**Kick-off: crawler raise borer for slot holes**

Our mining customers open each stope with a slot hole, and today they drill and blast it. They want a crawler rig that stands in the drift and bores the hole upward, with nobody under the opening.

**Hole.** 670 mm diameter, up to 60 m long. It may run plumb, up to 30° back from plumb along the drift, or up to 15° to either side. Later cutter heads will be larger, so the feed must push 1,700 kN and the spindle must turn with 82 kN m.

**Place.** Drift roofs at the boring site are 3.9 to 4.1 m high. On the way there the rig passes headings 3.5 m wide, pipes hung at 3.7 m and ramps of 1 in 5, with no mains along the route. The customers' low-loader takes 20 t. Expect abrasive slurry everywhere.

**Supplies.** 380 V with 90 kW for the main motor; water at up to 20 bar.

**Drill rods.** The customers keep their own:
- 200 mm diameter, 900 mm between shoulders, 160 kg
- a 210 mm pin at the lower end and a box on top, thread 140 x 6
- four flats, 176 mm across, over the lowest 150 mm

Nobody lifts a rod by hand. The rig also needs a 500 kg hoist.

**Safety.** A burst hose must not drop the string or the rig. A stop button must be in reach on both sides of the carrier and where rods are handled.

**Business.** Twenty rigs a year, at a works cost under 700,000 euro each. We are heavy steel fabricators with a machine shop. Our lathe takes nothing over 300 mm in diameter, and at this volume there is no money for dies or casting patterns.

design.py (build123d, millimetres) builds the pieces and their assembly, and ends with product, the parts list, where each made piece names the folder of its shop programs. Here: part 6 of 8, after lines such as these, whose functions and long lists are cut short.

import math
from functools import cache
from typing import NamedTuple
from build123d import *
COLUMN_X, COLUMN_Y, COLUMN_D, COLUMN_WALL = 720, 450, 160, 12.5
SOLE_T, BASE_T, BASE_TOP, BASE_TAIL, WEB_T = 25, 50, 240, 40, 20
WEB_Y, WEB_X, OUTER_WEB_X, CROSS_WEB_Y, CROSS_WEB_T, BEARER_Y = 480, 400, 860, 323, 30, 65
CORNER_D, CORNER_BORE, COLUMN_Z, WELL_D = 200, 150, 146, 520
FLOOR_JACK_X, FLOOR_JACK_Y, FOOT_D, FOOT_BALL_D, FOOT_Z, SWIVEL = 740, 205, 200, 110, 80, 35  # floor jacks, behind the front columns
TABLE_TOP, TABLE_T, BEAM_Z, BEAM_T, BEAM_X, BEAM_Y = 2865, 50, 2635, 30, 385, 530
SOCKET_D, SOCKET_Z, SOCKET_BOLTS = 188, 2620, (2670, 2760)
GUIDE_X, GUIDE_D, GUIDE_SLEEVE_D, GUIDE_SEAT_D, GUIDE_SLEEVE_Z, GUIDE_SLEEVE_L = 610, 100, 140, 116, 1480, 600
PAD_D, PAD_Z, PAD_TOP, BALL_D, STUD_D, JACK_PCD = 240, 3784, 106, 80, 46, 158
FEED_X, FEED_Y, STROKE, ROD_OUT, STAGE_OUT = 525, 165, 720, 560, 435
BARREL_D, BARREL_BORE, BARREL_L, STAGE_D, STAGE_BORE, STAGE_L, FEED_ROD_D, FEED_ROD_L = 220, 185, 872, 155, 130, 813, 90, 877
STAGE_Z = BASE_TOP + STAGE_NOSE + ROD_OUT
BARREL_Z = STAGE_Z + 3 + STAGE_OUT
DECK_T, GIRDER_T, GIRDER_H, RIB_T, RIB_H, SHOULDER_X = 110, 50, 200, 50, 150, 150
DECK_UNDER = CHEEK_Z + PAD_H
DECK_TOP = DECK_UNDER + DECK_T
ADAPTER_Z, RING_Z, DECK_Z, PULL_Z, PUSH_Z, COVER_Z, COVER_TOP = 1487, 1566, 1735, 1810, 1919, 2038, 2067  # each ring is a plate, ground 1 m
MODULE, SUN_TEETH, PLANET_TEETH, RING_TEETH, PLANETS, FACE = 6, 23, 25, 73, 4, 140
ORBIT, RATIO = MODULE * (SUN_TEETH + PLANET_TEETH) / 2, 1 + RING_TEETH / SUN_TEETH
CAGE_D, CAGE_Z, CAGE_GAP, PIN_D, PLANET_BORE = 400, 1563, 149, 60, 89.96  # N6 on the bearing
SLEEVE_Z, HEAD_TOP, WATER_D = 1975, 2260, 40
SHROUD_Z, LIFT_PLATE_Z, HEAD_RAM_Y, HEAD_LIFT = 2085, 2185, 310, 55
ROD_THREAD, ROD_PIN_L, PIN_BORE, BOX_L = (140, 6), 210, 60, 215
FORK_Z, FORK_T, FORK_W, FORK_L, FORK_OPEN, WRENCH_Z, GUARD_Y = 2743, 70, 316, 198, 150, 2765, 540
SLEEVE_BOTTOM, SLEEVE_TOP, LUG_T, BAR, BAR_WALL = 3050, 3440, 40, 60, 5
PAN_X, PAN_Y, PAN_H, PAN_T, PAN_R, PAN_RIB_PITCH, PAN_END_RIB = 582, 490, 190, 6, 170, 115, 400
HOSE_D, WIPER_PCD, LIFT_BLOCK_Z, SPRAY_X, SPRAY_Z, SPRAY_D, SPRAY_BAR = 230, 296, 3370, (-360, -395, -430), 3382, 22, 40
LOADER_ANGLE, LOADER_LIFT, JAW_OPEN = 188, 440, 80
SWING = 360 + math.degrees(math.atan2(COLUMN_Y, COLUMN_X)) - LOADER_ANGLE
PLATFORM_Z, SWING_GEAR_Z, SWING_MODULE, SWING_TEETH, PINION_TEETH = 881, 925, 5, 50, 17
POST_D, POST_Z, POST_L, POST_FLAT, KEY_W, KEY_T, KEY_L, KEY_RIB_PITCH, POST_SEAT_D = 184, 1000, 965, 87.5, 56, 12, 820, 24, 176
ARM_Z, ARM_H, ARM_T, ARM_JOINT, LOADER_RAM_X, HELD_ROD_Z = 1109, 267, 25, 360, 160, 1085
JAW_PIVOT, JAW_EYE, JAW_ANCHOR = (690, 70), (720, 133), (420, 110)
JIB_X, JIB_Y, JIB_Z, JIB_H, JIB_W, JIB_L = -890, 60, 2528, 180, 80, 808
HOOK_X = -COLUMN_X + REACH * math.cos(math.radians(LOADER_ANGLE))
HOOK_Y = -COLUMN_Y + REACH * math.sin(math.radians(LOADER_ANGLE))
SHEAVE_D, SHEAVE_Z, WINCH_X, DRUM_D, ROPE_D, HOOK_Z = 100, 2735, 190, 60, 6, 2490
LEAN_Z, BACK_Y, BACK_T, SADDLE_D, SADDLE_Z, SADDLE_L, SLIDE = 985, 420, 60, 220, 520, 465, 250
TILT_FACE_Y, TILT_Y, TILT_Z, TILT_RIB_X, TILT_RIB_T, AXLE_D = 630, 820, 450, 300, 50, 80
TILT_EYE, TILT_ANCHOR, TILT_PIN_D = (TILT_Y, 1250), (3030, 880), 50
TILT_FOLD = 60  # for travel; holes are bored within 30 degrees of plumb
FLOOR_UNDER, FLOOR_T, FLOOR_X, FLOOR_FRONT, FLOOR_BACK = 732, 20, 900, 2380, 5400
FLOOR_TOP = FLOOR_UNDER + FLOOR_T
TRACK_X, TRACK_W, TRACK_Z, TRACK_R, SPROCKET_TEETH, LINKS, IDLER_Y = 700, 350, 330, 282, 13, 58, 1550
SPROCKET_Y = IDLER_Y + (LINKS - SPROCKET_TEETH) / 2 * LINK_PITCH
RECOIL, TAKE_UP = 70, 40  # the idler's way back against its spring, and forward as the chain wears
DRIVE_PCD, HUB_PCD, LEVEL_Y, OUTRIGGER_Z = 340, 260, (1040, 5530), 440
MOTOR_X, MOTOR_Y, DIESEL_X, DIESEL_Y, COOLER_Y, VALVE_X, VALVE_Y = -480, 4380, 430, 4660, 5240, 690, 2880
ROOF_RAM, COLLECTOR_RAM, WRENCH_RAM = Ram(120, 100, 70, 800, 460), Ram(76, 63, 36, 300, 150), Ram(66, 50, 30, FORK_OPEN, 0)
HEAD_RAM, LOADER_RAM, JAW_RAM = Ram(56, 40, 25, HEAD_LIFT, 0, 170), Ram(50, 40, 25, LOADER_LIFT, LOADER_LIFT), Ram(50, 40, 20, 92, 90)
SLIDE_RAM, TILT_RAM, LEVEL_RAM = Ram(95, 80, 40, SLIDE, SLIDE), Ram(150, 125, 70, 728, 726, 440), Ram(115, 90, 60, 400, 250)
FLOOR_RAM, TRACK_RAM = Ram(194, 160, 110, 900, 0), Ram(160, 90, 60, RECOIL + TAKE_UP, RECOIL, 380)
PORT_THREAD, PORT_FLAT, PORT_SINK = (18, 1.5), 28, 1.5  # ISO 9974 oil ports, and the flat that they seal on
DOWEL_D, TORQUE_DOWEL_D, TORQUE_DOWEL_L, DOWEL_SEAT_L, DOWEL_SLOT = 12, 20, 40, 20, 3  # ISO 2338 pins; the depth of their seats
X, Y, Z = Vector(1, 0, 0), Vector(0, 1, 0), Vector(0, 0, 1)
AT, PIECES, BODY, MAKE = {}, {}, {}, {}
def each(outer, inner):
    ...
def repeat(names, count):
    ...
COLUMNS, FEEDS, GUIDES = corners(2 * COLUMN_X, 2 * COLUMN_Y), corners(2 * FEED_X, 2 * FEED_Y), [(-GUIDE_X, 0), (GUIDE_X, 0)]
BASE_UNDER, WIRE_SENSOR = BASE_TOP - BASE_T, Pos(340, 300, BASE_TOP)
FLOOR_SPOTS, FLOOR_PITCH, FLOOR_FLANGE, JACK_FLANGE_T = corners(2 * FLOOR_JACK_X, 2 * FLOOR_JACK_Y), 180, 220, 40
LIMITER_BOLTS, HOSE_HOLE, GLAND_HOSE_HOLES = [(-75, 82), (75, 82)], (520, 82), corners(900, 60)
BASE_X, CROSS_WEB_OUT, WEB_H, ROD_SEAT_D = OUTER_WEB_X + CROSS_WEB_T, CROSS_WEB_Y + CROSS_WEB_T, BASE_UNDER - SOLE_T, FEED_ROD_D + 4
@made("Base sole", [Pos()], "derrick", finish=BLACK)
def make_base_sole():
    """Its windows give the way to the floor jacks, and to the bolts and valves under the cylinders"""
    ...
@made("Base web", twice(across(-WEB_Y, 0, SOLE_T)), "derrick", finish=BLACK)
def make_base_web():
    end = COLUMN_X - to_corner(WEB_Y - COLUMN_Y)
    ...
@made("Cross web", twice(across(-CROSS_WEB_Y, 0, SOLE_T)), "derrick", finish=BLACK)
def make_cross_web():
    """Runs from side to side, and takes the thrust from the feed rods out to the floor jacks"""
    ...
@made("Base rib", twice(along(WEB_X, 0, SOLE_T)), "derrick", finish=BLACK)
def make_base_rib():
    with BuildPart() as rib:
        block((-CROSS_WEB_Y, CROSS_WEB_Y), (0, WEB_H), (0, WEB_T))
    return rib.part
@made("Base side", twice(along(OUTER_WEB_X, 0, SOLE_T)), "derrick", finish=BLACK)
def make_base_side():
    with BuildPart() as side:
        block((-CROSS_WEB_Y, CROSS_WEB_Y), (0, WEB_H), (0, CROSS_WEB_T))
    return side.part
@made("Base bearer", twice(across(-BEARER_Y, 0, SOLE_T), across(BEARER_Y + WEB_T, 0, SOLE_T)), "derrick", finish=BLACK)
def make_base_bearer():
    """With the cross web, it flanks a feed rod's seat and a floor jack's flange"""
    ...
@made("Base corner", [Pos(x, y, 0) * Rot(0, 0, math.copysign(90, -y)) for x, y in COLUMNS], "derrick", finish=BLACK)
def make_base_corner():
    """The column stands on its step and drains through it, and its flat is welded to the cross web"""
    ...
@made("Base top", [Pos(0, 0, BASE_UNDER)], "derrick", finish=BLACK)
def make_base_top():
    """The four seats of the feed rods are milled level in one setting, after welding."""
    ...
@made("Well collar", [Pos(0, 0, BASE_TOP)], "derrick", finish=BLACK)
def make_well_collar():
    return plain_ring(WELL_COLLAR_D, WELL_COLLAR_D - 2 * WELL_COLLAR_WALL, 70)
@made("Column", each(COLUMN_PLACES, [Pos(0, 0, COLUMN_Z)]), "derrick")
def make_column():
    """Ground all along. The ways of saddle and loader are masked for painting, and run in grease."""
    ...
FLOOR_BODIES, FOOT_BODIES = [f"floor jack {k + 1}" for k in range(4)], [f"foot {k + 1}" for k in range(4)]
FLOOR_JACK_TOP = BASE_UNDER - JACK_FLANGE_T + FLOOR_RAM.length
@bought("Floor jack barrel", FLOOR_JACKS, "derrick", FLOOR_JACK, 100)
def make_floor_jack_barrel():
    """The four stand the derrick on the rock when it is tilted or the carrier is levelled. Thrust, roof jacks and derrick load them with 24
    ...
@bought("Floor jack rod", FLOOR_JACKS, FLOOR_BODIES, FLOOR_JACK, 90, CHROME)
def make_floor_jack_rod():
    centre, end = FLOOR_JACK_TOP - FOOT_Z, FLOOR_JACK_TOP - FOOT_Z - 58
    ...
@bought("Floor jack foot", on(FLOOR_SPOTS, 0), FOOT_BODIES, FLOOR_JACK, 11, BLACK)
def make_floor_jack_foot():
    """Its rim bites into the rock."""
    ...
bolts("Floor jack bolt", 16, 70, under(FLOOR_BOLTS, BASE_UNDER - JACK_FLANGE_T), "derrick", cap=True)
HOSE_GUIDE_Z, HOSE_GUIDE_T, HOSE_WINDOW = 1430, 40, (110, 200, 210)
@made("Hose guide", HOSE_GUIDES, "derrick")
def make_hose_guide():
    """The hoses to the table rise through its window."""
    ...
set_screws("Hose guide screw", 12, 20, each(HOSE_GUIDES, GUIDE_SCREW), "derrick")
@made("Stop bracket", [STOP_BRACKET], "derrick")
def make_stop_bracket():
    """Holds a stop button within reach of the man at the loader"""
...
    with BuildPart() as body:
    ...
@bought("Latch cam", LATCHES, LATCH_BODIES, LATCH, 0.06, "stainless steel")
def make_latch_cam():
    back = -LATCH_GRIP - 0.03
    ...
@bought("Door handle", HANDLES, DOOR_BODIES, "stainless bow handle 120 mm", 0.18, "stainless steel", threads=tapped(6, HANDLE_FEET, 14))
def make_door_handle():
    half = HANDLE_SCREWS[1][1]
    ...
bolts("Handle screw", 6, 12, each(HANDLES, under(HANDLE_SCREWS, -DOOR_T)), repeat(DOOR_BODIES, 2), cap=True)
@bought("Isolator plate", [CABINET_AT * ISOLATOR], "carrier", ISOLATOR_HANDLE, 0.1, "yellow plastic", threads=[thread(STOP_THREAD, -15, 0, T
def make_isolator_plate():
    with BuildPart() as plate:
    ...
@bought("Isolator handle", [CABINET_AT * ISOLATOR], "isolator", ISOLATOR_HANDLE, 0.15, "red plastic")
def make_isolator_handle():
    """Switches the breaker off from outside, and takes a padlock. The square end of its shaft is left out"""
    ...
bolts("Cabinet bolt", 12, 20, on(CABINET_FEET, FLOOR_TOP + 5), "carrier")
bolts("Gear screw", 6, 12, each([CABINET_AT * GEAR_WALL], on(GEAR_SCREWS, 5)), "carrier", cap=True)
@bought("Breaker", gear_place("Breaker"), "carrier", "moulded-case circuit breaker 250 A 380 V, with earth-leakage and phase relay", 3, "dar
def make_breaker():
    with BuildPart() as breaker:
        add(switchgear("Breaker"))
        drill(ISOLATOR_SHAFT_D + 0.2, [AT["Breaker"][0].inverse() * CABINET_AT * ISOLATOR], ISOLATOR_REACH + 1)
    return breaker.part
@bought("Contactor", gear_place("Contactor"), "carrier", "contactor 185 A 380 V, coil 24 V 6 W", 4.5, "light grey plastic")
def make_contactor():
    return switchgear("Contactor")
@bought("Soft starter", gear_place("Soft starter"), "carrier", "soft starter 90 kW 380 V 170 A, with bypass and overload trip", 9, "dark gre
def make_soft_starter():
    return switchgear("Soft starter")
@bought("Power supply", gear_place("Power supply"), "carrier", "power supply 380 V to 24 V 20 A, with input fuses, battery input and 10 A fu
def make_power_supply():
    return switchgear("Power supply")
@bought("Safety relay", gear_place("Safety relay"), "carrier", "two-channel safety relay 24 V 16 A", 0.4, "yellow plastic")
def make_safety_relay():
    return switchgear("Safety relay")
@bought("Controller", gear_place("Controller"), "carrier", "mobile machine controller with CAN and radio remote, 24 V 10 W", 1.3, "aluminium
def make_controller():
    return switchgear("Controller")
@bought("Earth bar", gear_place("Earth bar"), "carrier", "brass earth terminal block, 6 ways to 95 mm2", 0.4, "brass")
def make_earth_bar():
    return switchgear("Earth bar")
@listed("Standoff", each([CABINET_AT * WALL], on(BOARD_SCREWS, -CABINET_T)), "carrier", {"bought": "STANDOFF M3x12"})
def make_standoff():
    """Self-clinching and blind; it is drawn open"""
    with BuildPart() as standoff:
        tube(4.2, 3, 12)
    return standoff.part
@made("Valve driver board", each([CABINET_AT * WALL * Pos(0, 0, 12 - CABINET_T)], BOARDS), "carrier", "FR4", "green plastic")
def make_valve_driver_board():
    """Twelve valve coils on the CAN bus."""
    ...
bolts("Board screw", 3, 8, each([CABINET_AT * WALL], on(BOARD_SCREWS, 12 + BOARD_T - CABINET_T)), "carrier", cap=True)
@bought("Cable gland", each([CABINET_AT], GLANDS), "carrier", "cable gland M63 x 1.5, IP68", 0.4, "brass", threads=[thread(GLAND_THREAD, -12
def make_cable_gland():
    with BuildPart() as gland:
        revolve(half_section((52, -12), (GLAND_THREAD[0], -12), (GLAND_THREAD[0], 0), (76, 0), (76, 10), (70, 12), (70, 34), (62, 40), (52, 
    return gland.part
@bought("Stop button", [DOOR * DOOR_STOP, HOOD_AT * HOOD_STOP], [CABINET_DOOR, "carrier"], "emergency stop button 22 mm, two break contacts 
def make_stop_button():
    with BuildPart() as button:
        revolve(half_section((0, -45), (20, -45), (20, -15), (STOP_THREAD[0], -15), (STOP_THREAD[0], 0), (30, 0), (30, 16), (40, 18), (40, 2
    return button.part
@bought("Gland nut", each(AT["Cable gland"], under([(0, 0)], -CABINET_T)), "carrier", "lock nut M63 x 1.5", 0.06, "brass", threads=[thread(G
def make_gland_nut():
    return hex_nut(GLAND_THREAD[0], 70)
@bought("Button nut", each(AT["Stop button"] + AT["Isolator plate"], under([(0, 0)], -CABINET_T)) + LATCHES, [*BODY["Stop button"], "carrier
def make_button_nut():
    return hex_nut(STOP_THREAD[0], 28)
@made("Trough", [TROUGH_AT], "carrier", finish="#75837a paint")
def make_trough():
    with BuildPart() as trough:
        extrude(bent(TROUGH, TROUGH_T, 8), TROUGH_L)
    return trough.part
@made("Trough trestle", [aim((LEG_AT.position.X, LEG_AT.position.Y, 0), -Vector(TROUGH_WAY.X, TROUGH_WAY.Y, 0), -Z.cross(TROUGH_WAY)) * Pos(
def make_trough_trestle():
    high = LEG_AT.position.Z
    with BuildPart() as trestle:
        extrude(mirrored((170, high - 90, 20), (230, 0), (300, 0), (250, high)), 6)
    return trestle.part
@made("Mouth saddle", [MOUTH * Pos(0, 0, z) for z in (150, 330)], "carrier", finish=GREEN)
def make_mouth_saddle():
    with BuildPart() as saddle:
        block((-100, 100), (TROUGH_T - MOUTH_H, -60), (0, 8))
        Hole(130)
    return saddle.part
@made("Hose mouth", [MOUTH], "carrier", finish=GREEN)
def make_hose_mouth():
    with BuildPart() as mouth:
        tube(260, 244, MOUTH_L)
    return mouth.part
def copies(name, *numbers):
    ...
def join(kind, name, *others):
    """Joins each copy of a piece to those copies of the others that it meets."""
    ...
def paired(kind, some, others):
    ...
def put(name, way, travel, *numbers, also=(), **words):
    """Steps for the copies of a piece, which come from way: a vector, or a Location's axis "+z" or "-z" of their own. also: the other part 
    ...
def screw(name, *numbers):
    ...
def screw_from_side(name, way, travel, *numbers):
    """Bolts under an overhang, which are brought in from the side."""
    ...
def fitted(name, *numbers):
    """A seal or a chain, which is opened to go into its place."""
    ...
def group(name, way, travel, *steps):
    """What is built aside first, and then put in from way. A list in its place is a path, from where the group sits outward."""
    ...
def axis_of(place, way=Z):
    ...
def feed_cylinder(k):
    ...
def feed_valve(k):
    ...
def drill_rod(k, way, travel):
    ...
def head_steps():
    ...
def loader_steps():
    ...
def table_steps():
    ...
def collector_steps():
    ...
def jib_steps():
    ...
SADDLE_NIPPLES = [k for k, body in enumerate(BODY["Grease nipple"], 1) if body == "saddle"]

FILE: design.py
def mast_steps():
    return [group("base", Z, 100, put("Base top", Z, 100), put("Cross web", -Z, 100), put("Base corner", -Z, 200), put("Base rib", -Z, 200), put("Base web", -Z, 200), put("Base side", -Z, 200), put("Base bearer", -Z, 200),
                  put("Base sole", -Z, 100), put("Guide socket", Z, 50, 1, 2), put("Well collar", Z, 50), put("Column", Z, 300), put("Platform sleeve", Z, 2200), put("Loader platform", Z, 2000), put("Platform gusset", "+x", 150)),
            put("Floor jack barrel", -Z, 1300, also=("Floor jack rod", "Floor jack foot")), screw("Floor jack bolt"), put("Thrust limiter", -Y, 100), screw("Limiter bolt"),
            group("saddle", Z, 2400, put("Back plate", Z, 100), put("Saddle sleeve", Z, 600), put("Slide lug", Y, 50), put("Saddle bush", "-z", 100), fitted("Saddle scraper"), put("Grease nipple", "+z", 20, *SADDLE_NIPPLES)),
            put("Slide barrel", Z, 450, also="Slide rod"), screw("Slide ram bolt"), screw("Slide rod bolt"), put("Hose guide", Z, 1450), screw("Hose guide screw"),
            put("Stop bracket", Z, 1450), screw("Stop bracket screw"), put("Stop station", Z, 50), screw("Stop station screw")]


def roof_pad(k):
    return group(f"roof pad {k}", Z, 70, put("Ball stud", Z, 100, k), put("Roof pad", Z, 100, k), put("Pad ring", -Z, 120, k), screw("Pad screw", *range(4 * k - 3, 4 * k + 1)))


def by_path(names, *moves):
    return [{"put": names, "path": [list(move) for move in moves]}]


def derrick_steps():
    barrel_valves = [by_path(copies("Barrel valve", k), axis_of(at) * 16, Z * 100) for k, at in enumerate(AT["Barrel valve"], 1)]
    return [group("mast", -Y, 400, *mast_steps()), put("Slew boss", -Y, 60), screw("Slew bolt"), put("Slew cover", -Y, 60), screw("Slew cover bolt"), screw("Sling bolt"), put("Inclinometer", -Y, 50), screw("Inclinometer screw"),
            put("Height sensor", Z, 100), screw("Height sensor bolt"), *[feed_cylinder(k) for k in range(1, 5)], *[feed_valve(k) for k in range(1, 5)], screw("Feed rod bolt"),
            group("head", Z, 1800, *head_steps()), put("Barrel shim", "-x", 140), screw("Barrel bolt"), *barrel_valves, put("Guide rod", Z, 2600), screw("Guide foot bolt"), *loader_steps(),
            group("table", Z, 300, *table_steps()), screw("Column bolt"), screw("Guide head bolt"), put("Roof jack barrel", Z, 950, also="Roof jack rod"), screw("Roof jack bolt"),
            put("Collector barrel", Z, 200, also="Collector rod"), screw("Collector ram bolt"), group("collector", Z, 850, *collector_steps()), screw("Lift block bolt"), *[roof_pad(k) for k in range(1, 5)], screw("Stud screw"),
            put("Grease nipple", "+z", 20, *[k for k in range(1, len(AT["Grease nipple"]) + 1) if k not in SADDLE_NIPPLES])]


def door_steps(k, sheet, latches, *more):
    """Door k is dressed on the bench, and goes on with its cams slid behind the jamb; then its hinges are welded to the wall."""
    at = DOORS[k - 1]
    return group(DOOR_BODIES[k - 1], [axis_of(at, -X * 16), axis_of(at, Z * 100)], None, sheet, put("Hinge leaf", "+z", 30, 2 * k - 1, 2 * k, also="Hinge block"), put("Latch body", "-z", 30, *latches, also="Latch cam"),
                 put("Button nut", "+z", 30, *[3 + n for n in latches]), put("Door handle", "+z", 30, k), screw("Handle screw", 2 * k - 1, 2 * k), *more)


def idler_steps(k):
    """The adjuster and then the idler are lifted between the guides, and pushed back."""
    unit = lambda *names: [f"{name}-{k}" for name in names]
    return [*by_path(unit("Track adjuster", "Adjuster rod"), -Y * 620, -Z * 400), *screw("Adjuster bolt", *range(4 * k - 3, 4 * k + 1)),
            *by_path(unit("Idler yoke", "Idler wheel"), -Y * 135, -Z * 600), *by_path(copies("Yoke screw", k), Z * 100, X * SIDES[k - 1] * 400)]


def cleanout_steps(k):
    return [*put("Cleanout cover", "+z", 50, k), *screw("Cleanout bolt", *range(8 * k - 7, 8 * k + 1)), *put("Drain plug", "+z", 20, k)]


def carrier_steps():
    switchgear_steps = [by_path(["Breaker-1"], Y * 15, -X * 450), *[put(name, -X, 450) for name in GEAR if name != "Breaker"]]
    roller_bolts = len(AT["Roller bolt"]) // 2
    track_bolts = [screw_from_side("Roller bolt", X * s, 400, *range(first, first + roller_bolts)) for s, first in zip(SIDES, (1, 1 + roller_bolts))]
    return [group("chassis", Z, 100, put("Cross plate", Z, 100, 2), put("Chassis rail", Z, 500), put("Cross plate", Z, 500, 1, 3, 4), put("Cross member", -Z, 200), put("Belly plate", -Z, 150), put("Cleanout ring", "+z", 50, 2),
                  put("Pivot ear", -Y, 50), put("Track beam", "+z", 50), put("Track frame", Z, 300), put("Frame end", -Y, 50), put("Idler guide", -Y, 200), put("Drive plate", Y, 200),
                  put("Outrigger", Z, 350), put("Outrigger gusset", Z, 300), put("Outrigger knee", -Z, 150), put("Tray bracket", Z, 200), put("Hose tray", Z, 50), put("Anchor bearer", Z, 120),
                  put("Floor plate", Z, 50), put("Anchor lug", Z, 50), put("Fuel filler", Z, 50), put("Fuel pick-up", Z, 450), put("Hood sill", Z, 50)), cleanout_steps(2),
            put("Final drive", "+z", 500, also="Drive hub"), screw("Final drive bolt"), put("Sprocket", "+z", 250), screw("Sprocket bolt"), idler_steps(1), idler_steps(2),
            put("Roller bracket", "-z", 100, also="Track roller"), *track_bolts, fitted("Track chain"), put("Level barrel", -Z, 500, also="Level rod"), screw("Level ram bolt"), put("Level foot", -Z, 50), screw("Level foot bolt"),
            group("tilt frame", -Y, 400, put("Tilt face", Z, 100), put("Tilt rib", Y, 50), put("Tilt stiffener", -Y, 50), put("Tilt bumper", -Y, 50), put("Tilt bush", "-z", 70), put("Slew housing", -Y, 50, also="Slew ring"), screw("Slew foot bolt")),
            put("Tilt axle", X, 900), put("Axle keeper", "+z", 30), screw("Axle bolt"), put("Tilt barrel", "+y", 200, also="Tilt rod"), put("Tilt pin", "+z", 115), put("Tilt washer", "+z", 30), screw("Tilt pin bolt"),
            group("oil tank", Z, 300, put("Tank shell", Z, 100), put("Tank front", -Y, 50), put("Tank back", Y, 50), put("Suction socket", Y, 50), put("Tank foot", -Z, 50), put("Tank lid", Z, 50), put("Return filter", Z, 450), screw("Filter bolt"),
                  put("Suction valve", Y, 50), put("Drain valve", -X, 50), put("Leak union", -Y, 50), put("Cleanout ring", "+z", 50, 1), cleanout_steps(1)), screw("Tank bolt"),
            group("motor and pump", Z, 1100, put("Main motor", Z, 100), put("Main pump", Y, 50), screw("Pump bolt")),
            screw_from_side("Main motor bolt", -X, 300, 1, 3), screw_from_side("Main motor bolt", X, 200, 2, 4), put("Diesel", Z, 1100), screw("Diesel bolt"), put("Cooler", Z, 1100), screw("Cooler bolt"),
            put("Extinguisher", Z, 1100), screw("Extinguisher bolt"), put("Valve bank", Z, 1100), screw("Valve bank bolt"), put("Water manifold", Z, 100), screw("Water manifold bolt"),
            group("hood", Z, 1100, put("Hood", Z, 100), put("Hood back", Y, 50), put("Hood eye", Z, 50), put("Latch keeper", "-z", 30), put("Stop button", "+z", 60, 2), put("Button nut", "+z", 60, 2),
                  *[door_steps(k + 1, put("Hood door", "+z", 50, k), [k + 2]) for k in (1, 2)]), screw("Hood bolt"),
            group("cabinet", Z, 1100, put("Cabinet shell", Z, 100), put("Standoff", "-z", 30), put("Gear plate", -X, 450), put("Door sill", -X, 50), put("Cabinet floor", -Z, 50), put("Cabinet roof", Z, 50), put("Door frame", -X, 50),
                  put("Cable gland", "+z", 30), put("Gland nut", "+z", 30), put("Isolator plate", "+z", 140, also="Isolator handle"), put("Button nut", "+z", 140, 3)),
            by_path(copies("Cabinet bolt"), Z * 80, -X * 450), *switchgear_steps, screw("Gear screw"), put("Valve driver board", -X, 450), screw("Board screw"),
            door_steps(1, put("Cabinet door", -X, 50), [1, 2], put("Stop button", "+z", 60, 1), put("Button nut", "+z", 60, 1)), fitted("Door gasket")]


def order():
    cutter_head = [put("Starter rod", Z, 100), put("Reamer plate", Z, 60), put("Reamer stem", Z, 60), put("Inner saddle", Z, 300), put("Gauge saddle", Z, 300),
                   put("Journal stop", "+z", 10), put("Cutter shaft", "+z", 200, also="Roller cutter"), screw("Cutter bolt"), put("Pilot bit", Z, 100),
                   put("Stabiliser half", "+y", 150), screw("Stabiliser bolt")]
    steps = [*carrier_steps(), *derrick_steps(), put("String rod", Z, 1900), group("cutter head", Z, 1000, *cutter_head), drill_rod(1, Z, 700), group("jib", [-Z * DOWEL_SEAT_L, -X * 300], None, *jib_steps()), screw("Actuator bolt"), put("Hook block", Z, 35),
             put("Rod cradle", Z, 100), *[drill_rod(k, Z, 400) for k in range(2, len(RODS))],
             group("trough", Z, 300, put("Trough", Z, 100), put("Trough trestle", -Z, 100), put("Mouth saddle", "+y", 150), put("Hose mouth", "+y", 150))]
    return [step for some in steps for step in some]


def joins():
    webs = "Base web", "Cross web", "Base rib", "Base side", "Base bearer", "Base corner"
    welds = [("Base top", *webs, "Column", "Guide socket", "Well collar"), ("Base sole", *webs), ("Base corner", "Base web", "Cross web"), ("Cross web", "Base rib", "Base side"), ("Base bearer", "Base rib", "Base side"),
             ("Loader platform", "Platform sleeve", "Platform gusset"), ("Platform sleeve", "Column", "Platform gusset"), ("Guard lid", "Guard wall", "Guard post"), ("Guard wall", "Guard wall"),
             ("Water tube", "Water flange"), ("Feed barrel", "Barrel cap", "Barrel pad", "Barrel shoulder"),
             ("Carriage deck", "Carriage cheek", "Carriage girder", "Carriage rib", "Sleeve rib", "Head rib", "Guide sleeve"), ("Carriage cheek", "Carriage girder", "Carriage rib", "Hose bracket"),
             ("Sleeve rib", "Carriage rib", "Guide sleeve"), ("Hose bracket", "Small union", "Large union"),
             ("Cage top", "Cage hub", "Cage post"), ("Cage foot", "Cage post"), ("Lift plate", "Shroud", "Lift ear"), ("Reamer plate", "Starter rod", "Reamer stem", "Inner saddle", "Gauge saddle"),
             ("Reamer stem", "Inner saddle", "Gauge saddle"),
             ("Table plate", "Column socket", "Beam web", "Beam side", "Beam end", "Fork rail", "Rail backer", "Wrench guard", "Jib bracket"), ("Beam floor", "Beam web", "Beam side", "Beam end", "Guide socket"), ("Fork rail", "Fork keeper", "Rail backer"),
             ("Hopper", "Hopper slope", "Hopper front", "Hopper back", "Hopper rib"), ("Hopper slope", "Hopper side", "Hopper back"), ("Hopper side", "Hopper front", "Hopper back", "Collector side bar", "Spray bar"),
             ("Hopper front", "Collector cross bar", "Spray bar", "Spray socket", "Hopper rib", "Hopper stiffener"), ("Hopper back", "Collector cross bar", "Hopper spout"),
             ("Collector post", "Collector cross bar", "Collector side bar", "Upper lug", "Lower lug"), ("Collector sleeve", "Upper lug", "Lower lug"),
             ("Collector side bar", "Lift block"), ("Pan floor", "Collector cross bar", "Collector side bar", "Pan wall", "Pan rib"), ("Pan wall", "Pan wall", "Pan rib", "Pan rim"),
             ("Swing post", "Swing gear", "Swing key"), ("Top collar", "Lift lug", "Collar lug"), ("Arm plate", "Slider", "Arm web", "Arm flange"), ("Gripper plate", "Gripper flange", "Gripper web"), ("Jaw plate", "Jaw bar"),
             ("Jib boom", "Jib root", "Sheave cheek"), ("Sheave nose", "Sheave cheek"), ("Back plate", "Saddle sleeve", "Slide lug"), ("Tilt face", "Tilt rib", "Tilt stiffener", "Tilt bumper"),
             ("Chassis rail", "Pivot ear", "Cross plate", "Cross member", "Belly plate", "Track beam", "Outrigger", "Outrigger gusset", "Outrigger knee", "Tray bracket", "Anchor bearer", "Floor plate"), ("Hose tray", "Tray bracket"),
             ("Cross plate", "Belly plate", "Anchor bearer", "Floor plate"), ("Outrigger", "Outrigger gusset", "Outrigger knee"), ("Pivot ear", "Outrigger", "Outrigger gusset", "Outrigger knee"), ("Belly plate", "Cleanout ring"),
             ("Track frame", "Track beam", "Frame end", "Idler guide", "Drive plate"), ("Floor plate", "Anchor bearer", "Anchor lug", "Fuel filler", "Fuel pick-up", "Hood sill"),
             ("Tank front", "Leak union"), ("Tank shell", "Tank front", "Tank back", "Tank lid", "Tank foot", "Cleanout ring", "Drain valve"), ("Tank lid", "Tank front", "Tank back"),
             ("Suction socket", "Tank back", "Suction valve"), ("Hood", "Hood back", "Hood eye", "Latch keeper"), ("Hinge block", "Hood", "Door frame"), ("Hinge leaf", "Hood door", "Cabinet door"),
             ("Cabinet shell", "Cabinet floor", "Cabinet roof", "Gear plate", "Door sill", "Door frame"), ("Door frame", "Door sill"),
             ("Trough", "Trough trestle", "Mouth saddle"), ("Hose mouth", "Mouth saddle")]  # MAG welds; TIG on the cabinet
    presses = [("Guide bush", "Guide sleeve"), ("Collector bush", "Collector sleeve"), ("Saddle bush", "Saddle sleeve"), ("Swing bush", "Swing gear", "Top collar"), ("Tilt bush", "Tilt rib"), ("Thrust ring", "Motor adapter"),
               ("Planet pin", "Cage foot"), ("Shaft seal", "Head cover"), ("Eye pin", "Jaw plate"), ("Standoff", "Cabinet shell"), ("Main shaft", "Thrust collar", "Push bearing inner", "Pull bearing inner"), ("Tube seal", "Head motor"),
               ("Carriage deck", "Dowel", "Ring dowel")]
    return [*(j for names in welds for j in join("weld", *names)), *(j for names in presses for j in join("press", *names)),
            *join("clamp", "Stabiliser half", "Starter rod"), *join("clamp", "Hold-down collar", "Column"),
            ["Door gasket-1", "Cabinet shell-1", "glue"], *paired("press", copies("Planet bearing outer"), copies("Planet gear")), *paired("press", copies("Dowel", 1, 2, 5, 6, 7, 8), repeat(["Ring gear-1", "Pull housing-1", "Head cover-1"], 2)),
            *paired("press", copies("Jib dowel"), repeat(["Jib spindle-1", "Jib actuator-1"], 2)),
            *paired("weld", copies("Journal stop"), repeat(copies("Inner saddle") + copies("Gauge saddle"), 2)),
            *[[f"Drill rod-{k}", cradle, "rests"] for k in (2, 3, 4) for cradle in copies("Rod cradle")], *paired("rests", copies("Drill rod", 5, 5, 6, 6, 7, 7), copies("Drill rod", 2, 3, 3, 4, 5, 6))]


# ---------------------------------------------------------------- axes and drives

STAGE_RANGE, FEED_RANGE, UNSCREW = (-ROD_OUT, STROKE - ROD_OUT), (-STAGE_OUT, STROKE - STAGE_OUT), 360 * 2 * STROKE / ROD_THREAD[1]
HEAD_DOWN, HEAD_UP = [{"feed": FEED_RANGE[k], **dict.fromkeys(STAGES, STAGE_RANGE[k])} for k in (0, 1)]
JIB_AWAY = {"winch": -78, "jib slew": -60}
STRING_OFF = {"rod joint": UNSCREW}  # the head runs right down only when it is unscrewed from the string


def joint(name, kind, parent, body, at, axis, span=None, **words):
    return {"name": name, "type": kind, "on": parent, "moves": body, "at": list(at), "axis": list(axis), **({"range": list(span)} if span else {}), **words}


def travel(ram, sense=1):
    """The range of a slide that this cylinder drives; sense is -1 if its rod points against the slide's axis."""
    return sorted((-sense * ram.out, sense * (ram.stroke - ram.out)))


def loader_point(x, y, z):
    return (LOADER * Pos(x, y, z)).position


def joints():
    sides = list(zip(("left", "right"), SIDES))
    return [joint("tilt", "hinge", "carrier", "tilt frame", (0, TILT_Y, TILT_Z), -X, (0, TILT_FOLD), after=JIB_AWAY),
            joint("lean", "hinge", "tilt frame", "saddle", (0, TILT_FACE_Y - 65, LEAN_Z), Y, (-15, 15), after={**JIB_AWAY, "derrick slide": SLIDE}),
            joint("derrick slide", "slide", "saddle", "derrick", (0, COLUMN_Y, SADDLE_Z), Z, (0, SLIDE)),
            *[joint(body, "slide", "derrick", body, (x, y, COLUMN_Z), -Z, travel(FLOOR_RAM)) for body, (x, y) in zip(FLOOR_BODIES, FLOOR_SPOTS)],
            *[joint(foot, "ball", jack, foot, (x, y, FOOT_Z), Z, (-SWIVEL, SWIVEL), holds_by="load", after={"derrick slide": SLIDE, jack: COLUMN_Z}) for jack, foot, (x, y) in zip(FLOOR_BODIES, FOOT_BODIES, FLOOR_SPOTS)],
            *[joint(body, "slide", "derrick", body, (x, y, STAGE_Z), Z, STAGE_RANGE, after={**STRING_OFF, "feed": FEED_RANGE[0] - STAGE_RANGE[0] if body == STAGES[0] else FEED_RANGE[1] + STAGE_RANGE[0]})
              for body, (x, y) in zip(STAGES, FEEDS)],
            joint("feed", "slide", STAGES[0], "carriage", (*FEEDS[0], BARREL_Z), Z, FEED_RANGE, after=STRING_OFF),
            joint("spindle", "hinge", "carriage", "spindle", (0, 0, PUSH_Z), Z),
            joint("sun", "hinge", "carriage", "sun", (0, 0, ROTOR_Z), Z),
            *[joint(body, "hinge", "spindle", body, (x, y, CAGE_Z + CAGE_GAP / 2), Z) for body, (x, y) in zip(PLANET_BODIES, ORBITS)],
            joint("rod joint", "screw", "spindle", "string", (0, 0, HEAD_TOP - 100), Z, (0, UNSCREW), pitch=ROD_THREAD[1], comes_out=True),
            *[joint(body, "hinge", "string", body, at.position, axis_of(at, X)) for body, at in zip(CUTTER_BODIES, CUTTERS)],
            joint("head wrench", "slide", "carriage", "shroud", (0, 0, SHROUD_Z), Z, travel(HEAD_RAM)),
            joint("collar", "slide", "spindle", "collar", (0, 0, NUT_TOP), Z, travel(HEAD_RAM)),
            *[joint(body, "slide", "derrick", body, at.position, axis_of(at), travel(WRENCH_RAM), after=HEAD_UP) for body, at in zip(FORK_BODIES, WRENCH_RAMS)],
            *[joint(body, "slide", "derrick", body, (x, y, TABLE_TOP), Z, travel(ROOF_RAM), after={"collector lift": -COLLECTOR_RAM.out}) for body, (x, y) in zip(JACK_BODIES, COLUMNS)],
            *[joint(pad, "ball", jack, pad, (x, y, PAD_Z), Z, (-SWIVEL, SWIVEL), holds_by="load") for jack, pad, (x, y) in zip(JACK_BODIES, PAD_BODIES, COLUMNS)],
            joint("collector lift", "slide", "derrick", "collector", (0, 0, SLEEVE_BOTTOM), Z, travel(COLLECTOR_RAM)),
            joint("loader swing", "hinge", "derrick", "loader", loader_point(0, 0, POST_Z), Z, (-35, round(SWING) + 2), after={**JIB_AWAY, **HEAD_DOWN, **STRING_OFF, "loader lift": LOADER_LIFT}),
            joint("swing pinion", "hinge", "derrick", "pinion", SWING_MOTOR.position, Z),
            joint("loader lift", "slide", "loader", "arm", loader_point(0, 0, ARM_MID), Z, travel(LOADER_RAM, -1), after=JIB_AWAY),
            joint("gripper", "hinge", "arm", "jaw", loader_point(*JAW_PIVOT, ARM_MID), Z, (0, JAW_OPEN)),
            joint("jaw barrel", "hinge", "arm", "jaw barrel", loader_point(*JAW_ANCHOR, ARM_MID), Z, (-15, 15)),
            joint("jaw ram", "slide", "jaw barrel", "jaw rod", JAW_RAM_AT.position, axis_of(JAW_RAM_AT), travel(JAW_RAM)),
            joint("jib slew", "hinge", "derrick", "jib", (JIB_X, JIB_Y, JIB_TOP), Z, (-120, 20), after={"winch": JIB_AWAY["winch"]}),
            joint("winch", "hinge", "jib", "drum", AT["Winch drum"][0].position, axis_of(JIB, Y), (-80, 3720)),
            joint("sheave", "hinge", "jib", "sheave", AT["Sheave"][0].position, axis_of(JIB, Y)),
            joint("hoist", "cord", "jib", "hook", (HOOK_X, HOOK_Y, SHEAVE_Z), -Z, (-42, 1950)),
            *[joint(f"{side} tilt barrel", "hinge", "carrier", f"{side} tilt barrel", (s * TILT_RAM_X, *TILT_ANCHOR), X, (-12, 12)) for side, s in sides],
            *[joint(f"{side} tilt ram", "slide", f"{side} tilt barrel", f"{side} tilt rod", at.position, TILT_WAY, travel(TILT_RAM)) for (side, _), at in zip(sides, TILT_RAMS)],
            *[joint(body, "slide", "carrier", body, (x, y, OUTRIGGER_Z), -Z, travel(LEVEL_RAM)) for body, (x, y) in zip(LEVEL_BODIES, LEVELS)],
            *[joint(f"{side} track", "hinge", "carrier", f"{side} sprocket", (s * TRACK_X, SPROCKET_Y, TRACK_Z), X) for side, s in sides],
            *[joint(f"{side} recoil", "slide", "carrier", f"{side} yoke", (s * TRACK_X, IDLER_Y, TRACK_Z), Y, (0, RECOIL), holds_by=[f"Track adjuster-{k}", f"Adjuster rod-{k}"]) for k, (side, s) in enumerate(sides, 1)],
            *[joint(f"{side} idler", "hinge", f"{side} yoke", f"{side} idler", (s * TRACK_X, IDLER_Y, TRACK_Z), X) for side, s in sides],
            *[joint(body, "hinge", "carrier", body, at.position, X) for body, at in zip(ROLLER_BODIES, AT["Track roller"])],
            *[joint(door, "hinge", "carrier", door, (at * Pos(0, 0, HINGE_H)).position, axis_of(at, -Y), (0, DOOR_OPEN), holds_by=[f"Latch cam-{k + 2}", jamb],
                    after={latch: 90 for latch, own in zip(LATCH_BODIES, LATCH_DOORS) if own == door}) for k, (door, at, jamb) in enumerate(zip(DOOR_BODIES, DOORS, ["Cabinet shell-1", *copies("Latch keeper")]))],
            *[joint(latch, "hinge", door, latch, at.position, axis_of(at), (0, 90), holds_by=[f"Latch body-{k + 1}", f"Latch cam-{k + 1}"]) for k, (latch, door, at) in enumerate(zip(LATCH_BODIES, LATCH_DOORS, LATCHES))],
            joint("isolator", "hinge", "carrier", "isolator", (CABINET_AT * ISOLATOR).position, -Y, (0, 90), holds_by=["Isolator plate-1", "Isolator handle-1"])]


def drive(name, fixed, moving, rated, peak, speed, k=1):
    return {"joint": name, "by": [f"{fixed}-{k}", f"{moving}-{k}"], "rated": rated, "peak": peak, "speed": speed, "brake": True}


def drives():
    """N or N m, and mm or degrees a second. The feed is rated at 16 MPa in the barrels and 32 in the stages, the floor jacks at 31, the spindle at 30, tilt, lean, slide, gripper and jib at 28, the other cylinders at 21 or less; each peaks at its relief setting."""
    return [drive("spindle", "Head motor", "Head motor rotor", 82_000, 94_000, 180),
            drive("feed", "Stage tube", "Feed barrel", 1_700_000, 1_830_000, 50), *[drive(body, "Feed rod", "Stage tube", 425_000, 464_000, 50, k + 1) for k, body in enumerate(STAGES)],
            drive("tilt", "Tilt barrel", "Tilt rod", 280_000, 350_000, 1), drive("lean", "Slew housing", "Slew ring", 80_000, 96_000, 1), drive("derrick slide", "Slide barrel", "Slide rod", 211_000, 264_000, 30),
            drive("head wrench", "Head ram barrel", "Head ram rod", 30_000, 50_000, 40), *[drive(body, "Wrench barrel", "Wrench rod", 26_000, 41_000, 50, k + 1) for k, body in enumerate(FORK_BODIES)],
            *[drive(body, "Roof jack barrel", "Roof jack rod", 165_000, 270_000, 30, k + 1) for k, body in enumerate(JACK_BODIES)], drive("collector lift", "Collector barrel", "Collector rod", 85_000, 130_000, 40),
            drive("loader swing", "Swing motor", "Swing motor shaft", 2_000, 2_900, 15), drive("loader lift", "Loader barrel", "Loader rod", 16_000, 26_000, 80), drive("gripper", "Jaw barrel", "Jaw rod", 2_100, 2_600, 55),
            drive("jib slew", "Jib actuator", "Jib spindle", 4_200, 5_200, 10), drive("winch", "Winch", "Winch drum", 200, 260, 290),
            *[drive(body, "Floor jack barrel", "Floor jack rod", 620_000, 700_000, 30, k + 1) for k, body in enumerate(FLOOR_BODIES)],
            *[drive(body, "Level barrel", "Level rod", 130_000, 220_000, 30, k + 1) for k, body in enumerate(LEVEL_BODIES)],
            *[drive(f"{side} track", "Final drive", "Drive hub", 11_000, 14_000, 170, k + 1) for k, side in enumerate(("left", "right"))]]


def couples():
    return [*[{"follows": body, "drive": "spindle", "ratio": -RING_TEETH / PLANET_TEETH, "between": [f"Planet gear-{k + 1}", "Ring gear-1"]} for k, body in enumerate(PLANET_BODIES)],
            {"follows": "sun", "drive": "spindle", "ratio": RATIO, "between": ["Sun gear-1", "Planet gear-1"]},
            {"follows": "swing pinion", "drive": "loader swing", "ratio": -SWING_TEETH / PINION_TEETH, "between": ["Swing pinion-1", "Swing gear-1"]},
            {"follows": "hoist", "drive": "winch", "ratio": math.pi * DRUM_D / 360, "drum": "Winch drum-1"},
            *[{"follows": f"{side} idler", "drive": f"{side} track", "between": [f"Idler wheel-{k + 1}", f"Sprocket-{k + 1}"], "belt": f"Track chain-{k + 1}"} for k, side in enumerate(("left", "right"))]]


def to_floor(y, tilt):
    """How far a floor jack goes out until its foot meets the floor, with the derrick slid up and tilted."""
    sin, cos = math.sin(math.radians(tilt)), math.cos(math.radians(tilt))
    return math.floor((TILT_Z + (TILT_Y - y - FOOT_D / 2) * sin) / cos + SLIDE - TILT_Z)


def show():
    clear, slant = {"derrick slide": SLIDE, "head wrench": HEAD_LIFT, "collector lift": -COLLECTOR_RAM.out}, 15
    folded, standing_on = {"tilt": TILT_FOLD, **dict.fromkeys(JACK_BODIES, -350)}, {jack: to_floor(y, slant) for jack, (_, y) in zip(FLOOR_BODIES, FLOOR_SPOTS)}
    moves = [*[({"gripper": jaw, "loader swing": 0}, 0.2) for jaw in (JAW_OPEN, 0)], *[({name: value}, 0.2) for name, value in JIB_AWAY.items()], ({**clear, "winch": 200}, 0.3), (folded, 0.7),
             *[(dict.fromkeys(LEVEL_BODIES, lift), 0.2) for lift in (-250, 0)], ({"tilt": slant}, 0.5), (standing_on, 0.3), (dict.fromkeys(standing_on, 0), 0.2), ({"tilt": 0, "lean": 8}, 0.3),
             (dict.fromkeys([*folded, "lean"], 0), 0.3), (dict.fromkeys(clear, 0), 0.3),
             ({"spindle": 720, **HEAD_UP}, 1.3), (dict.fromkeys(FORK_BODIES, FORK_OPEN), 0.3),
             ({"spindle": 720 - UNSCREW, "rod joint": UNSCREW, **HEAD_DOWN, "loader lift": LOADER_LIFT}, 1.1), ({"loader swing": SWING}, 1)]
    return [{"move": move, "seconds": seconds, **({"steady": True} if "spindle" in move else {})} for move, seconds in moves]


# ---------------------------------------------------------------- hoses and cables

RUBBER, CORD, MAINS, EARTH = "black rubber", "dark grey plastic", "orange plastic", "yellow plastic"
HEAD_PORTS, CASE_DRAIN, FLUSHING = (DECK_TOP + 45, DECK_TOP + 180), 0, 6  # the last two count among the head's nine hoses


def line(d, finish, *route, shift=Vector()):
    """A hose or cable along route: the name of a body, then the points on it. A point is (x, y, z), or (place, direction)."""
    stations, body = [], None
    for item in route:
        if isinstance(item, str):
            body = item
        else:
            stations.append((body, Vector(item[0]), item[1]) if isinstance(item, tuple) and len(item) == 2 else (body, Vector(item), None))
    level = lambda place, way: way - Z * way.Z * (place.Z < 60)  # on the floor
    places = [stations[0][1], *(s[1] for s in stations), stations[-1][1]]
    chords = [(b - a).normalized() if a != b else Vector() for a, b in zip(places, places[1:])]
    return [{"d": d, "finish": finish, "through": [[body, [round(v, 1) for v in place + shift], [round(v, 3) for v in (level(place, u + w) if way is None else way).normalized()]]
                                                   for (body, place, way), u, w in zip(stations, chords, chords[1:])]}]


def twin(*route, d=14):
    """The two hoses of a double-acting cylinder or motor, side by side."""
    return [hose for s in SIDES for hose in line(d, RUBBER, *route, shift=Vector(1, 1, 1) * 0.36 * d * s)]


def ferrule(d, body, point, way, length=55):
    """The nut and crimped sleeve on a hose's end."""
    return line(d + 8, "zinc steel", body, (point, way), (Vector(point) + way * length, way))


def port(k, row, side):
    """Where a hose leaves section k of one of the valve bank's three rows, outward (1) or inward (-1)."""
    return (VALVE_X + 115 * side, VALVE_Y + SECTION_PITCH * (k - (SECTIONS - 1) / 2), FLOOR_TOP + SECTION_Z[row]), X * side


def bank_top(x, y, leaving=True):
    return (VALVE_X + x, VALVE_Y + y, FLOOR_TOP + BANK_H), Z if leaving else -Z


def in_tray(x, layer):
    """Through the hose tray, at x in one of its four layers, and out over the front levelling jack."""
    z = HOSE_TRAY_Z + (24, 57, 83, 108)[layer]
    return *[((x, y, z), -Y) for y in reversed(HOSE_TRAY_Y)], (530 + 0.5 * x + 20 * layer, 1000, z + 10)


def by_tray(k, row, x, layer):
    """From the valve bank forward through the hose tray."""
    (_, y, z), _ = start = port(k, row, 1)
    return "carrier", start, (850 + 9 * k, y - 90, z), (470 + 4 * k + x / 2, 2400, (z + 860) / 2 + 12 * layer), *in_tray(x, layer)


def by_cock(k, x, layer=1):
    """Water from a cock of the water manifold, through the hose tray."""
    cock = (WATER_MANIFOLD * Pos(0, COCKS[k], WATER_BLOCK_H + COCK_H)).position
    return "carrier", (cock, Z), (cock + Vector(10, -120, 130 + 25 * k), -Y), (x + 40, 2350, 1120), *in_tray(x, layer)


def by_tank(x):
    """From the tank's leak union, over the valve bank and through the hose tray."""
    nipple = (AT["Leak union"][0] * Pos(0, 0, UNION_L / 2)).position
    return "carrier", (nipple, -Y), (600, 2950, 1700), (620, 2560, 1680), (x + 20, 2330, 1150), *in_tray(x, 0)


def down_chase(k):
    """From the valve bank through the slot in the floor plate."""
    return "carrier", port(k, 0, -1), ((CHASE_X, port(k, 0, -1)[0][1], FLOOR_UNDER + 10), -Z)


def to_left(k, dy, dz):
    """From the valve bank through both rails."""
    y, z = RAIL_PASS[0] + dy, RAIL_PASS[1] + dz
    return *down_chase(k), (CHASE_X + 25, y + 190, z + 20), ((RAIL_OUT, y, z), -X), ((-RAIL_OUT, y, z), -X)


def head_loop(k):
    """The loop that lets the hoses follow the head through its stroke."""
    x = 965 + 30 * k
    return (x, 720, 580), (x + 10, 250, 330 - 14 * k), (x + 20, -240, 720), (1035 + 15 * k, -450, 1330 + 20 * k)


def head_hoses():
    block_y, ram_y = -TAB_Y - 92, -HEAD_RAM_Y - HEAD_RAM.outer / 2
    block_z = DECK_UNDER + DECK_T / 2 - 45
    ends = [[(150, -540, 1550), (DRAIN_X + 5, -340, 1500), ((DRAIN_X, -228, DRAIN_Z + 18), Vector(0, 0.5, -1))],  # case drain
            [(60, -570, 1600), (-40, -400, 1480), ((-40, -206, 1440), Y)],  # displacement shift
            *[[(x + 110, HOSE_Y + 10, (UNIONS[k][1] + block_z) / 2), ((x, block_y, block_z), Y)] for k, x in zip(range(2, 6), (115, 65, 15, -105))],  # feed barrels and rotation
            [(60, -610, 1835), (-130, -570, 1660), (-190, -370, 1470), ((-168, -168, 1305), Vector(0, 0.6, -1)), (-180, -40, 1160), ((-85, 0, PORT_Z - 80), X)],  # water
            *[[(130, -540, z - 10), (10, -440, z), ((0, ram_y, z), Y)] for z in HEAD_PORTS]]  # head wrench, up and down
    out = []
    for k, (d, (y, z), end) in enumerate(zip(HOSE_SIZES, UNIONS, ends)):
        near, far = (HOSE_X + UNION_L / 2, y, z), (HOSE_X - UNION_L / 2, y, z)
        x, coupling = 610 + sum(HOSE_SIZES[:k]) + 2 * k + d / 2, (800 + 8 * k, y, z)
        source = by_tank(x) if k == CASE_DRAIN else by_cock(4, x, 0) if k == FLUSHING else by_tray(k, 0, x, 0)
        out += line(d, RUBBER, *source, *head_loop(k), "carriage", (coupling, -X), (near, -X)) + ferrule(d, "carriage", coupling, -X)
        out += line(d, RUBBER, "carriage", (far, -X), (Vector(far) - X * 55, -X), *end) + ferrule(d, "carriage", near, X) + ferrule(d, "carriage", far, -X)
    low = DECK_UNDER + DECK_T / 2 - 95
    for x, bow, rim, at in ((-60, -90, (-70, -226), -30), (120, 160, (120, -204), 80)):  # they hug the motor, and dip into the base's well with it
        out += line(36, RUBBER, "carriage", ((x, -TAB_Y - 35, low), -Z), (bow, -360, 1490), ((*rim, MOTOR_Z - 5), Vector(0, 0.5, -1)), ((at, -94, PORT_Z + 50), Y))
    for z in HEAD_PORTS:  # on round the head to the rear cylinder
        round_head = [(x, y * s, z) for s in SIDES for x, y in ((78, 254), (190, 190))[::-s]]
        out += line(12, RUBBER, "carriage", ((22, 17 - HEAD_RAM_Y, z), Vector(1, 0.7, 0)), *round_head[:2], ((268, 0, z), Y), *round_head[2:], ((22, HEAD_RAM_Y - 17, z), Vector(-1, 0.7, 0)))
    return out

def barrel_hoses():
    """From the head's valve block: the pull oil to the barrels' lower ports, and the push oil and its pilot to the valves under their caps."""
    low, high, top = BARREL_Z + GLAND_RIM + BARREL_PORT_Z, BARREL_Z + GLAND_RIM + TOP_PORT_Z, DECK_UNDER + DECK_T / 2 + 35
    valve_x, valve_y = FEED_X - BARREL_VALVE_L, FEED_Y - BARREL_D / 2 + PORT_SINK - BARREL_VALVE_T / 2
    arches, out = [[(-195, -300, 1900), (-280, -160, 1990), (-350, -75, 2030), (-405, -42, 2085)], [(165, -410, 1980), (280, -350, 2110), (365, -110, 2130)]], []
    for s, arch in zip(SIDES, arches):
        inner = s * (FEED_X - BARREL_D / 2)
        out += line(20, RUBBER, "carriage", ((s * 150, -TAB_Y - 35, 1720), X * s), (s * 230, -400, 1560), (s * 300, -230, 1400), ((inner, -FEED_Y, low), X * s))
        out += line(20, RUBBER, "carriage", ((inner, -FEED_Y, low), -X * s), ((s * 320, 0, low), Y), ((inner, FEED_Y, low), X * s))
        for d, shift in ((22, Vector()), (8, Vector(-16 * s, 0, 0))):
            out += line(d, RUBBER, "carriage", ((s * 135, -TAB_Y - 35, top), Z), *[Vector(p) + Z * abs(shift.X) for p in arch], ((s * valve_x - shift.X, -valve_y, high + abs(shift.X)), X * s), shift=shift)
        for d, x in ((20, 15), (8, 35)):  # on to the rear valve
            out += line(d, "zinc steel", "carriage", *[((s * (valve_x + x), valve_y * end, high - 25), Z * end) if end else ((s * (valve_x + x), 0, high - 85), Y) for end in (-1, 0, 1)])
    return out


def round_base(k):
    """From the tray's loop along the base's right side, to its front."""
    return (950 + 14 * k, 740, 430), "derrick", (BASE_X + 25 + 22 * k, 380, 150), (BASE_X + 25 + 22 * k, -380, 130), (810 + 14 * k, -590 - 16 * k, 70), (560, -585 - 22 * k, 45)


def across_base(k):
    return *round_base(k), (-380, -600 - 22 * k, 45), (-670, -560 - 22 * k, 170 - 18 * k)


def base_hoses():
    """For the stages: the push oil, through the limiter to the valve under each hollow rod; the limiter's return to the bank's tank port; the pull oil, which opens these valves and goes on to the glands"""
    hole, face, z, y = SOLE_T + HOSE_HOLE[1], FEED_VALVE_W / 2, BASE_UNDER - FEED_VALVE_H + 25, -WEB_Y - WEB_T - LIMITER_T / 2
    to_valve = lambda s, end: [*[((s * HOSE_HOLE[0], end * wall, hole), -Y * end) for wall in (WEB_Y + 30, CROSS_WEB_Y)], ((s * FEED_X, end * (FEED_Y + face), z), -Y * end)]
    elbow = ((120, y - 65, 180), -X)
    out = line(26, RUBBER, *by_tray(9, 0, 625, 1), *round_base(0)[:-1], (560, -600, 150), ((95, y, 135), -X))
    out += line(20, RUBBER, "carrier", ((VALVE_X, VALVE_Y - 300, FLOOR_TOP + 60), -Y), (780, 2400, 870), *in_tray(862, 3), (1010, 740, 450), "derrick", (BASE_X + 30, 380, 205), (BASE_X + 30, -380, 200), (800, -600, 185), elbow)
    out += line(20, "zinc steel", "derrick", elbow, ((45, y - 65, 125), -Z), ((45, y - LIMITER_T / 2, 80), Y))
    out += line(20, RUBBER, *by_tray(9, 1, 650, 1), (900, 760, 430), "derrick", (780, 660, 190), (560, 590, 120), *to_valve(1, 1))
    out += line(20, RUBBER, "derrick", (560, 590, 120), (300, 545, 130), (-380, 560, 120), *to_valve(-1, 1))
    for s in SIDES:
        out += line(26, RUBBER, "derrick", ((s * 95, y, 85), X * s), (s * 420, -570, 100), *to_valve(s, -1))
        for d, x in ((26, -15), (20, 18)):
            out += line(d, RUBBER, "derrick", *[((s * (FEED_X + x), end * (FEED_Y - face), z), Y) for end in SIDES])
    for at, (u, v), stage in zip(FEED_PLACES, GLAND_HOSE_HOLES, STAGES):
        inward, s, end = axis_of(at, X), math.copysign(1, u), math.copysign(1, v)
        out += line(14, RUBBER, "derrick", ((s * (FEED_X + 18), v, z), -X * s), *[((u, v, high), Z) for high in (BASE_UNDER - 5, BASE_TOP + 20)], (u - 10 * s, v + 10 * end, 420), stage,
                    (405 * s, 95 * end, STAGE_Z + STAGE_PORT_Z - 10), ((at * Pos(80, 0, STAGE_Z + STAGE_PORT_Z)).position, -inward))
    for k in range(1, 5):
        out += ferrule(16, "derrick", (640, -585 - 22 * k, 47), -X, 110)
    return out


def floor_jack_hoses():
    """Two hoses to each jack's valve, and a steel pipe from there to its cap end."""
    ways = [[*round_base(4), (-380, -688, 45), (-700, -680, 110), (-880, -520, 200), (-915, -320, 310)], [(935, 750, 430), "derrick", (935, 330, 340), (920, -90, 340)],
            [(905, 780, 420), "derrick", (800, 690, 130), (500, 565, 70), (-560, 565, 70), (-780, 640, 110), (-870, 490, 240), (-900, 320, 320)], [(920, 770, 430), "derrick", (915, 420, 380)]]
    r, out = FLOOR_RAM.outer / 2, []
    for k, ((x, y), way) in enumerate(zip(FLOOR_SPOTS, ways)):
        outward = X * math.copysign(1, x)
        aside = (outward - Y * math.copysign(1, y)).normalized()
        off = lambda reach, z: Vector(x, y, z) + aside * reach
        out += twin(*by_tray(3 + k, 2, 709 + 29 * k, 3), *way, (Vector(x, y, 330) + outward * r, -outward))
        out += line(14, "zinc steel", "derrick", (off(r, 330), aside), *[(off(r + 45, z), Z) for z in (375, FLOOR_JACK_TOP - 100)], (off(r, FLOOR_JACK_TOP - 55), -aside))
    return out


def rise(x, y):
    """From the tray's loop up a right column, through its hose guide."""
    forward = [(x + 55, 330, 310), (x + 55, y + 230, 300)] if y < 0 else [(x + 40, y + 110, 300)]
    return (x + 100, 760, 520), "derrick", *forward, *[((x, y, z), Z) for z in (520, HOSE_GUIDE_Z, 2350)]

def table_hoses():
    """To the roof jacks, forks, collector and jib."""
    up = lambda k, x, y: (*by_tray(k, 1, 622 + 29 * k, 2), *rise(x, y))
    wrench_port = lambda k: ((WRENCH_RAMS[k] * Pos(WRENCH_VALVE_X, 24, 4)).position, Z)
    top, jack, lift, lying = TABLE_TOP + 10, SOCKET_D / 2, GUIDE_X + COLLECTOR_RAM.outer / 2, TABLE_TOP + 18
    out = twin(*up(0, 855, 485), (900, 470, 2750), ((COLUMN_X + jack, COLUMN_Y, top), Vector(-1, 0, 0.2)))
    out += twin(*up(1, 855, 525), (850, 590, 2700), (640, 590, 2840), (0, 575, 2845), (-470, 578, 2880), (-570, 490, 2892), ((jack - COLUMN_X, COLUMN_Y, top + 4), -X))
    out += twin(*up(2, 892, 525), (800, 640, 2600), (300, 680, 2640), (0, 630, 2665), wrench_port(1))
    out += twin(*up(3, 855, 405), (890, 240, 2850), (780, 60, 2960), ((lift, 0, 2960), -X))
    out += twin("derrick", ((GUIDE_X - 38, 0, 2930), -X), (400, 180, lying), ((0, 245, lying), -X), (-400, 180, lying), ((38 - GUIDE_X, 0, 2930), -X))
    out += twin(*up(4, 892, 445), (890, 310, 2850), *[((x, 280, lying), -X) for x in (700, -700)], (-880, 230, 2880), ((JIB_X, JIB_Y + ACTUATOR_D / 2, 2800), -Y))
    out += twin(*up(5, 892, 485), (900, 350, 2850), *[((x, 315, lying), -X) for x in (700, -700)], (-850, 325, 2870), (-875, 340, 2700),
                "jib", jib_point(WINCH_X - 40, ACTUATOR_Z - 60, -250), (jib_point(WINCH_X, ACTUATOR_Z + DRUM_Z, -WINCH_SIDE - WINCH_MOTOR_L), axis_of(JIB, Y)))
    out += twin(*up(6, 855, -445), (900, -440, 2750), ((COLUMN_X + jack, -COLUMN_Y, top), Vector(-1, 0, 0.2)))
    out += twin(*up(7, 855, -485), (840, -570, 2620), (640, -595, 2790), (420, -590, 2860), (160, -575, 2895), (-380, -560, 2895), ((jack - COLUMN_X, -COLUMN_Y, top + 4), -X))
    out += twin(*up(8, 855, -525), (770, -590, 2520), (600, -630, 2760), (420, -630, 2810), (310, -640, 2650), (170, -620, 2670), wrench_port(0))
    for at in WRENCH_RAMS:  # from each fork's valve to its cylinder's rod end
        bends = [((WRENCH_VALVE_X + 25, -10, 4), X), ((125, 20, 4), Y), ((110, 60, 30), Z), ((95, 45, 120), Z), ((WRENCH_RAM.outer / 2, 0, 185), -X)]
        out += line(10, "zinc steel", "derrick", *[((at * Pos(point)).position, axis_of(at, way)) for point, way in bends])
    for k, at in enumerate(each(AT["Spray socket"], [Pos(0, 0, 25)])):  # the collector's water sprays
        out += line(22, RUBBER, *by_cock(k, 675 + 24 * k), *rise(898, -400 - 26 * k), (880 + 24 * k, -560, 2880), "collector", ((740, -570 - 12 * k, 3180 + 20 * k), -X), (400, -560, 3190 + 24 * k),
                    (70, -550, 3325 + 24 * k), (-170, -545, 3385 + 24 * k), (-330 - 24 * k, -550, 3385 + 14 * k), (at.position, Y))
    out += line(14, RUBBER, "collector", ((SPRAY_X[-1], -490, SPRAY_Z), Vector(-1, 0, 0.5)), (-530, -545, 3470), (-400, -552, 3520), (-150, -552, 3505), (380, -562, 3500), ((440, -PAN_Y + 10, 3525), Vector(0.2, 1, 0.2)))  # rinses the pan
    out += line(16, "light grey plastic", *by_cock(3, 746), *rise(898, -490), (850, -590, 2650), (620, -575, 2845), (0, -562, 2838), (-500, -570, 2860), (-720, -590, 2790), (-860, -560, 2600), ((-870, -540, 2280), -Z))  # to wash the rig down
    return out


def loader_hoses():
    low = lambda k: (*by_tray(k - 1, 2, 593 + 29 * k, 3), *across_base(k), (-950, -600 - 20 * k, 60))
    motor, ram, side = SWING_MOTOR.position, loader_point(LOADER_RAM_X, 25, LOADER_RAM_Z + 40), axis_of(LOADER, Y)
    banjo = loader_point(LOADER_RAM_X + 47, 0, LOADER_RAM_Z + LOADER_RAM.length - 30)
    valve = lambda z: loader_point(JAW_VALVE.position.X, GRIPPER_FRONT + 18, ARM_Z + z)
    return (twin(*low(1), (-1100, -620, 330), (-1020, -600, 650), ((motor.X, motor.Y - 42, 740), Vector(0, 1, 0.4)))
            + twin(*low(2), (-1160, -640, 200), (-1100, -640, 540), (-1000, -640, 800), "arm", (-930, -610, 990), (ram, -side))
            + twin(*low(3), (-1190, -670, 200), (-1120, -680, 600), "arm", (-1115, -680, 900), (valve(0), Z))
            + twin("arm", (valve(72), Z), loader_point(470, 200, ARM_MID + 50), (loader_point(520, 144, ARM_MID), -side), d=10)
            + twin("arm", (banjo, axis_of(LOADER, X)), loader_point(320, 10, 1560), loader_point(440, 70, 1590), loader_point(440, 165, 1440), (valve(72) - axis_of(LOADER, X) * 16, -Z), d=8))  # the arm lifts only with the jaw shut or wide open


def past_pivot(k, x):
    """From the valve bank forward between the rails, and past the tilt axle."""
    return "carrier", port(k, 1, -1), (430, port(k, 1, -1)[0][1] - 30, 1130), (x, 2450, 1050), (x, 1750, 790), (x, 1100, 540), "tilt frame", (x, 790, 600), (x, 745, 1100)
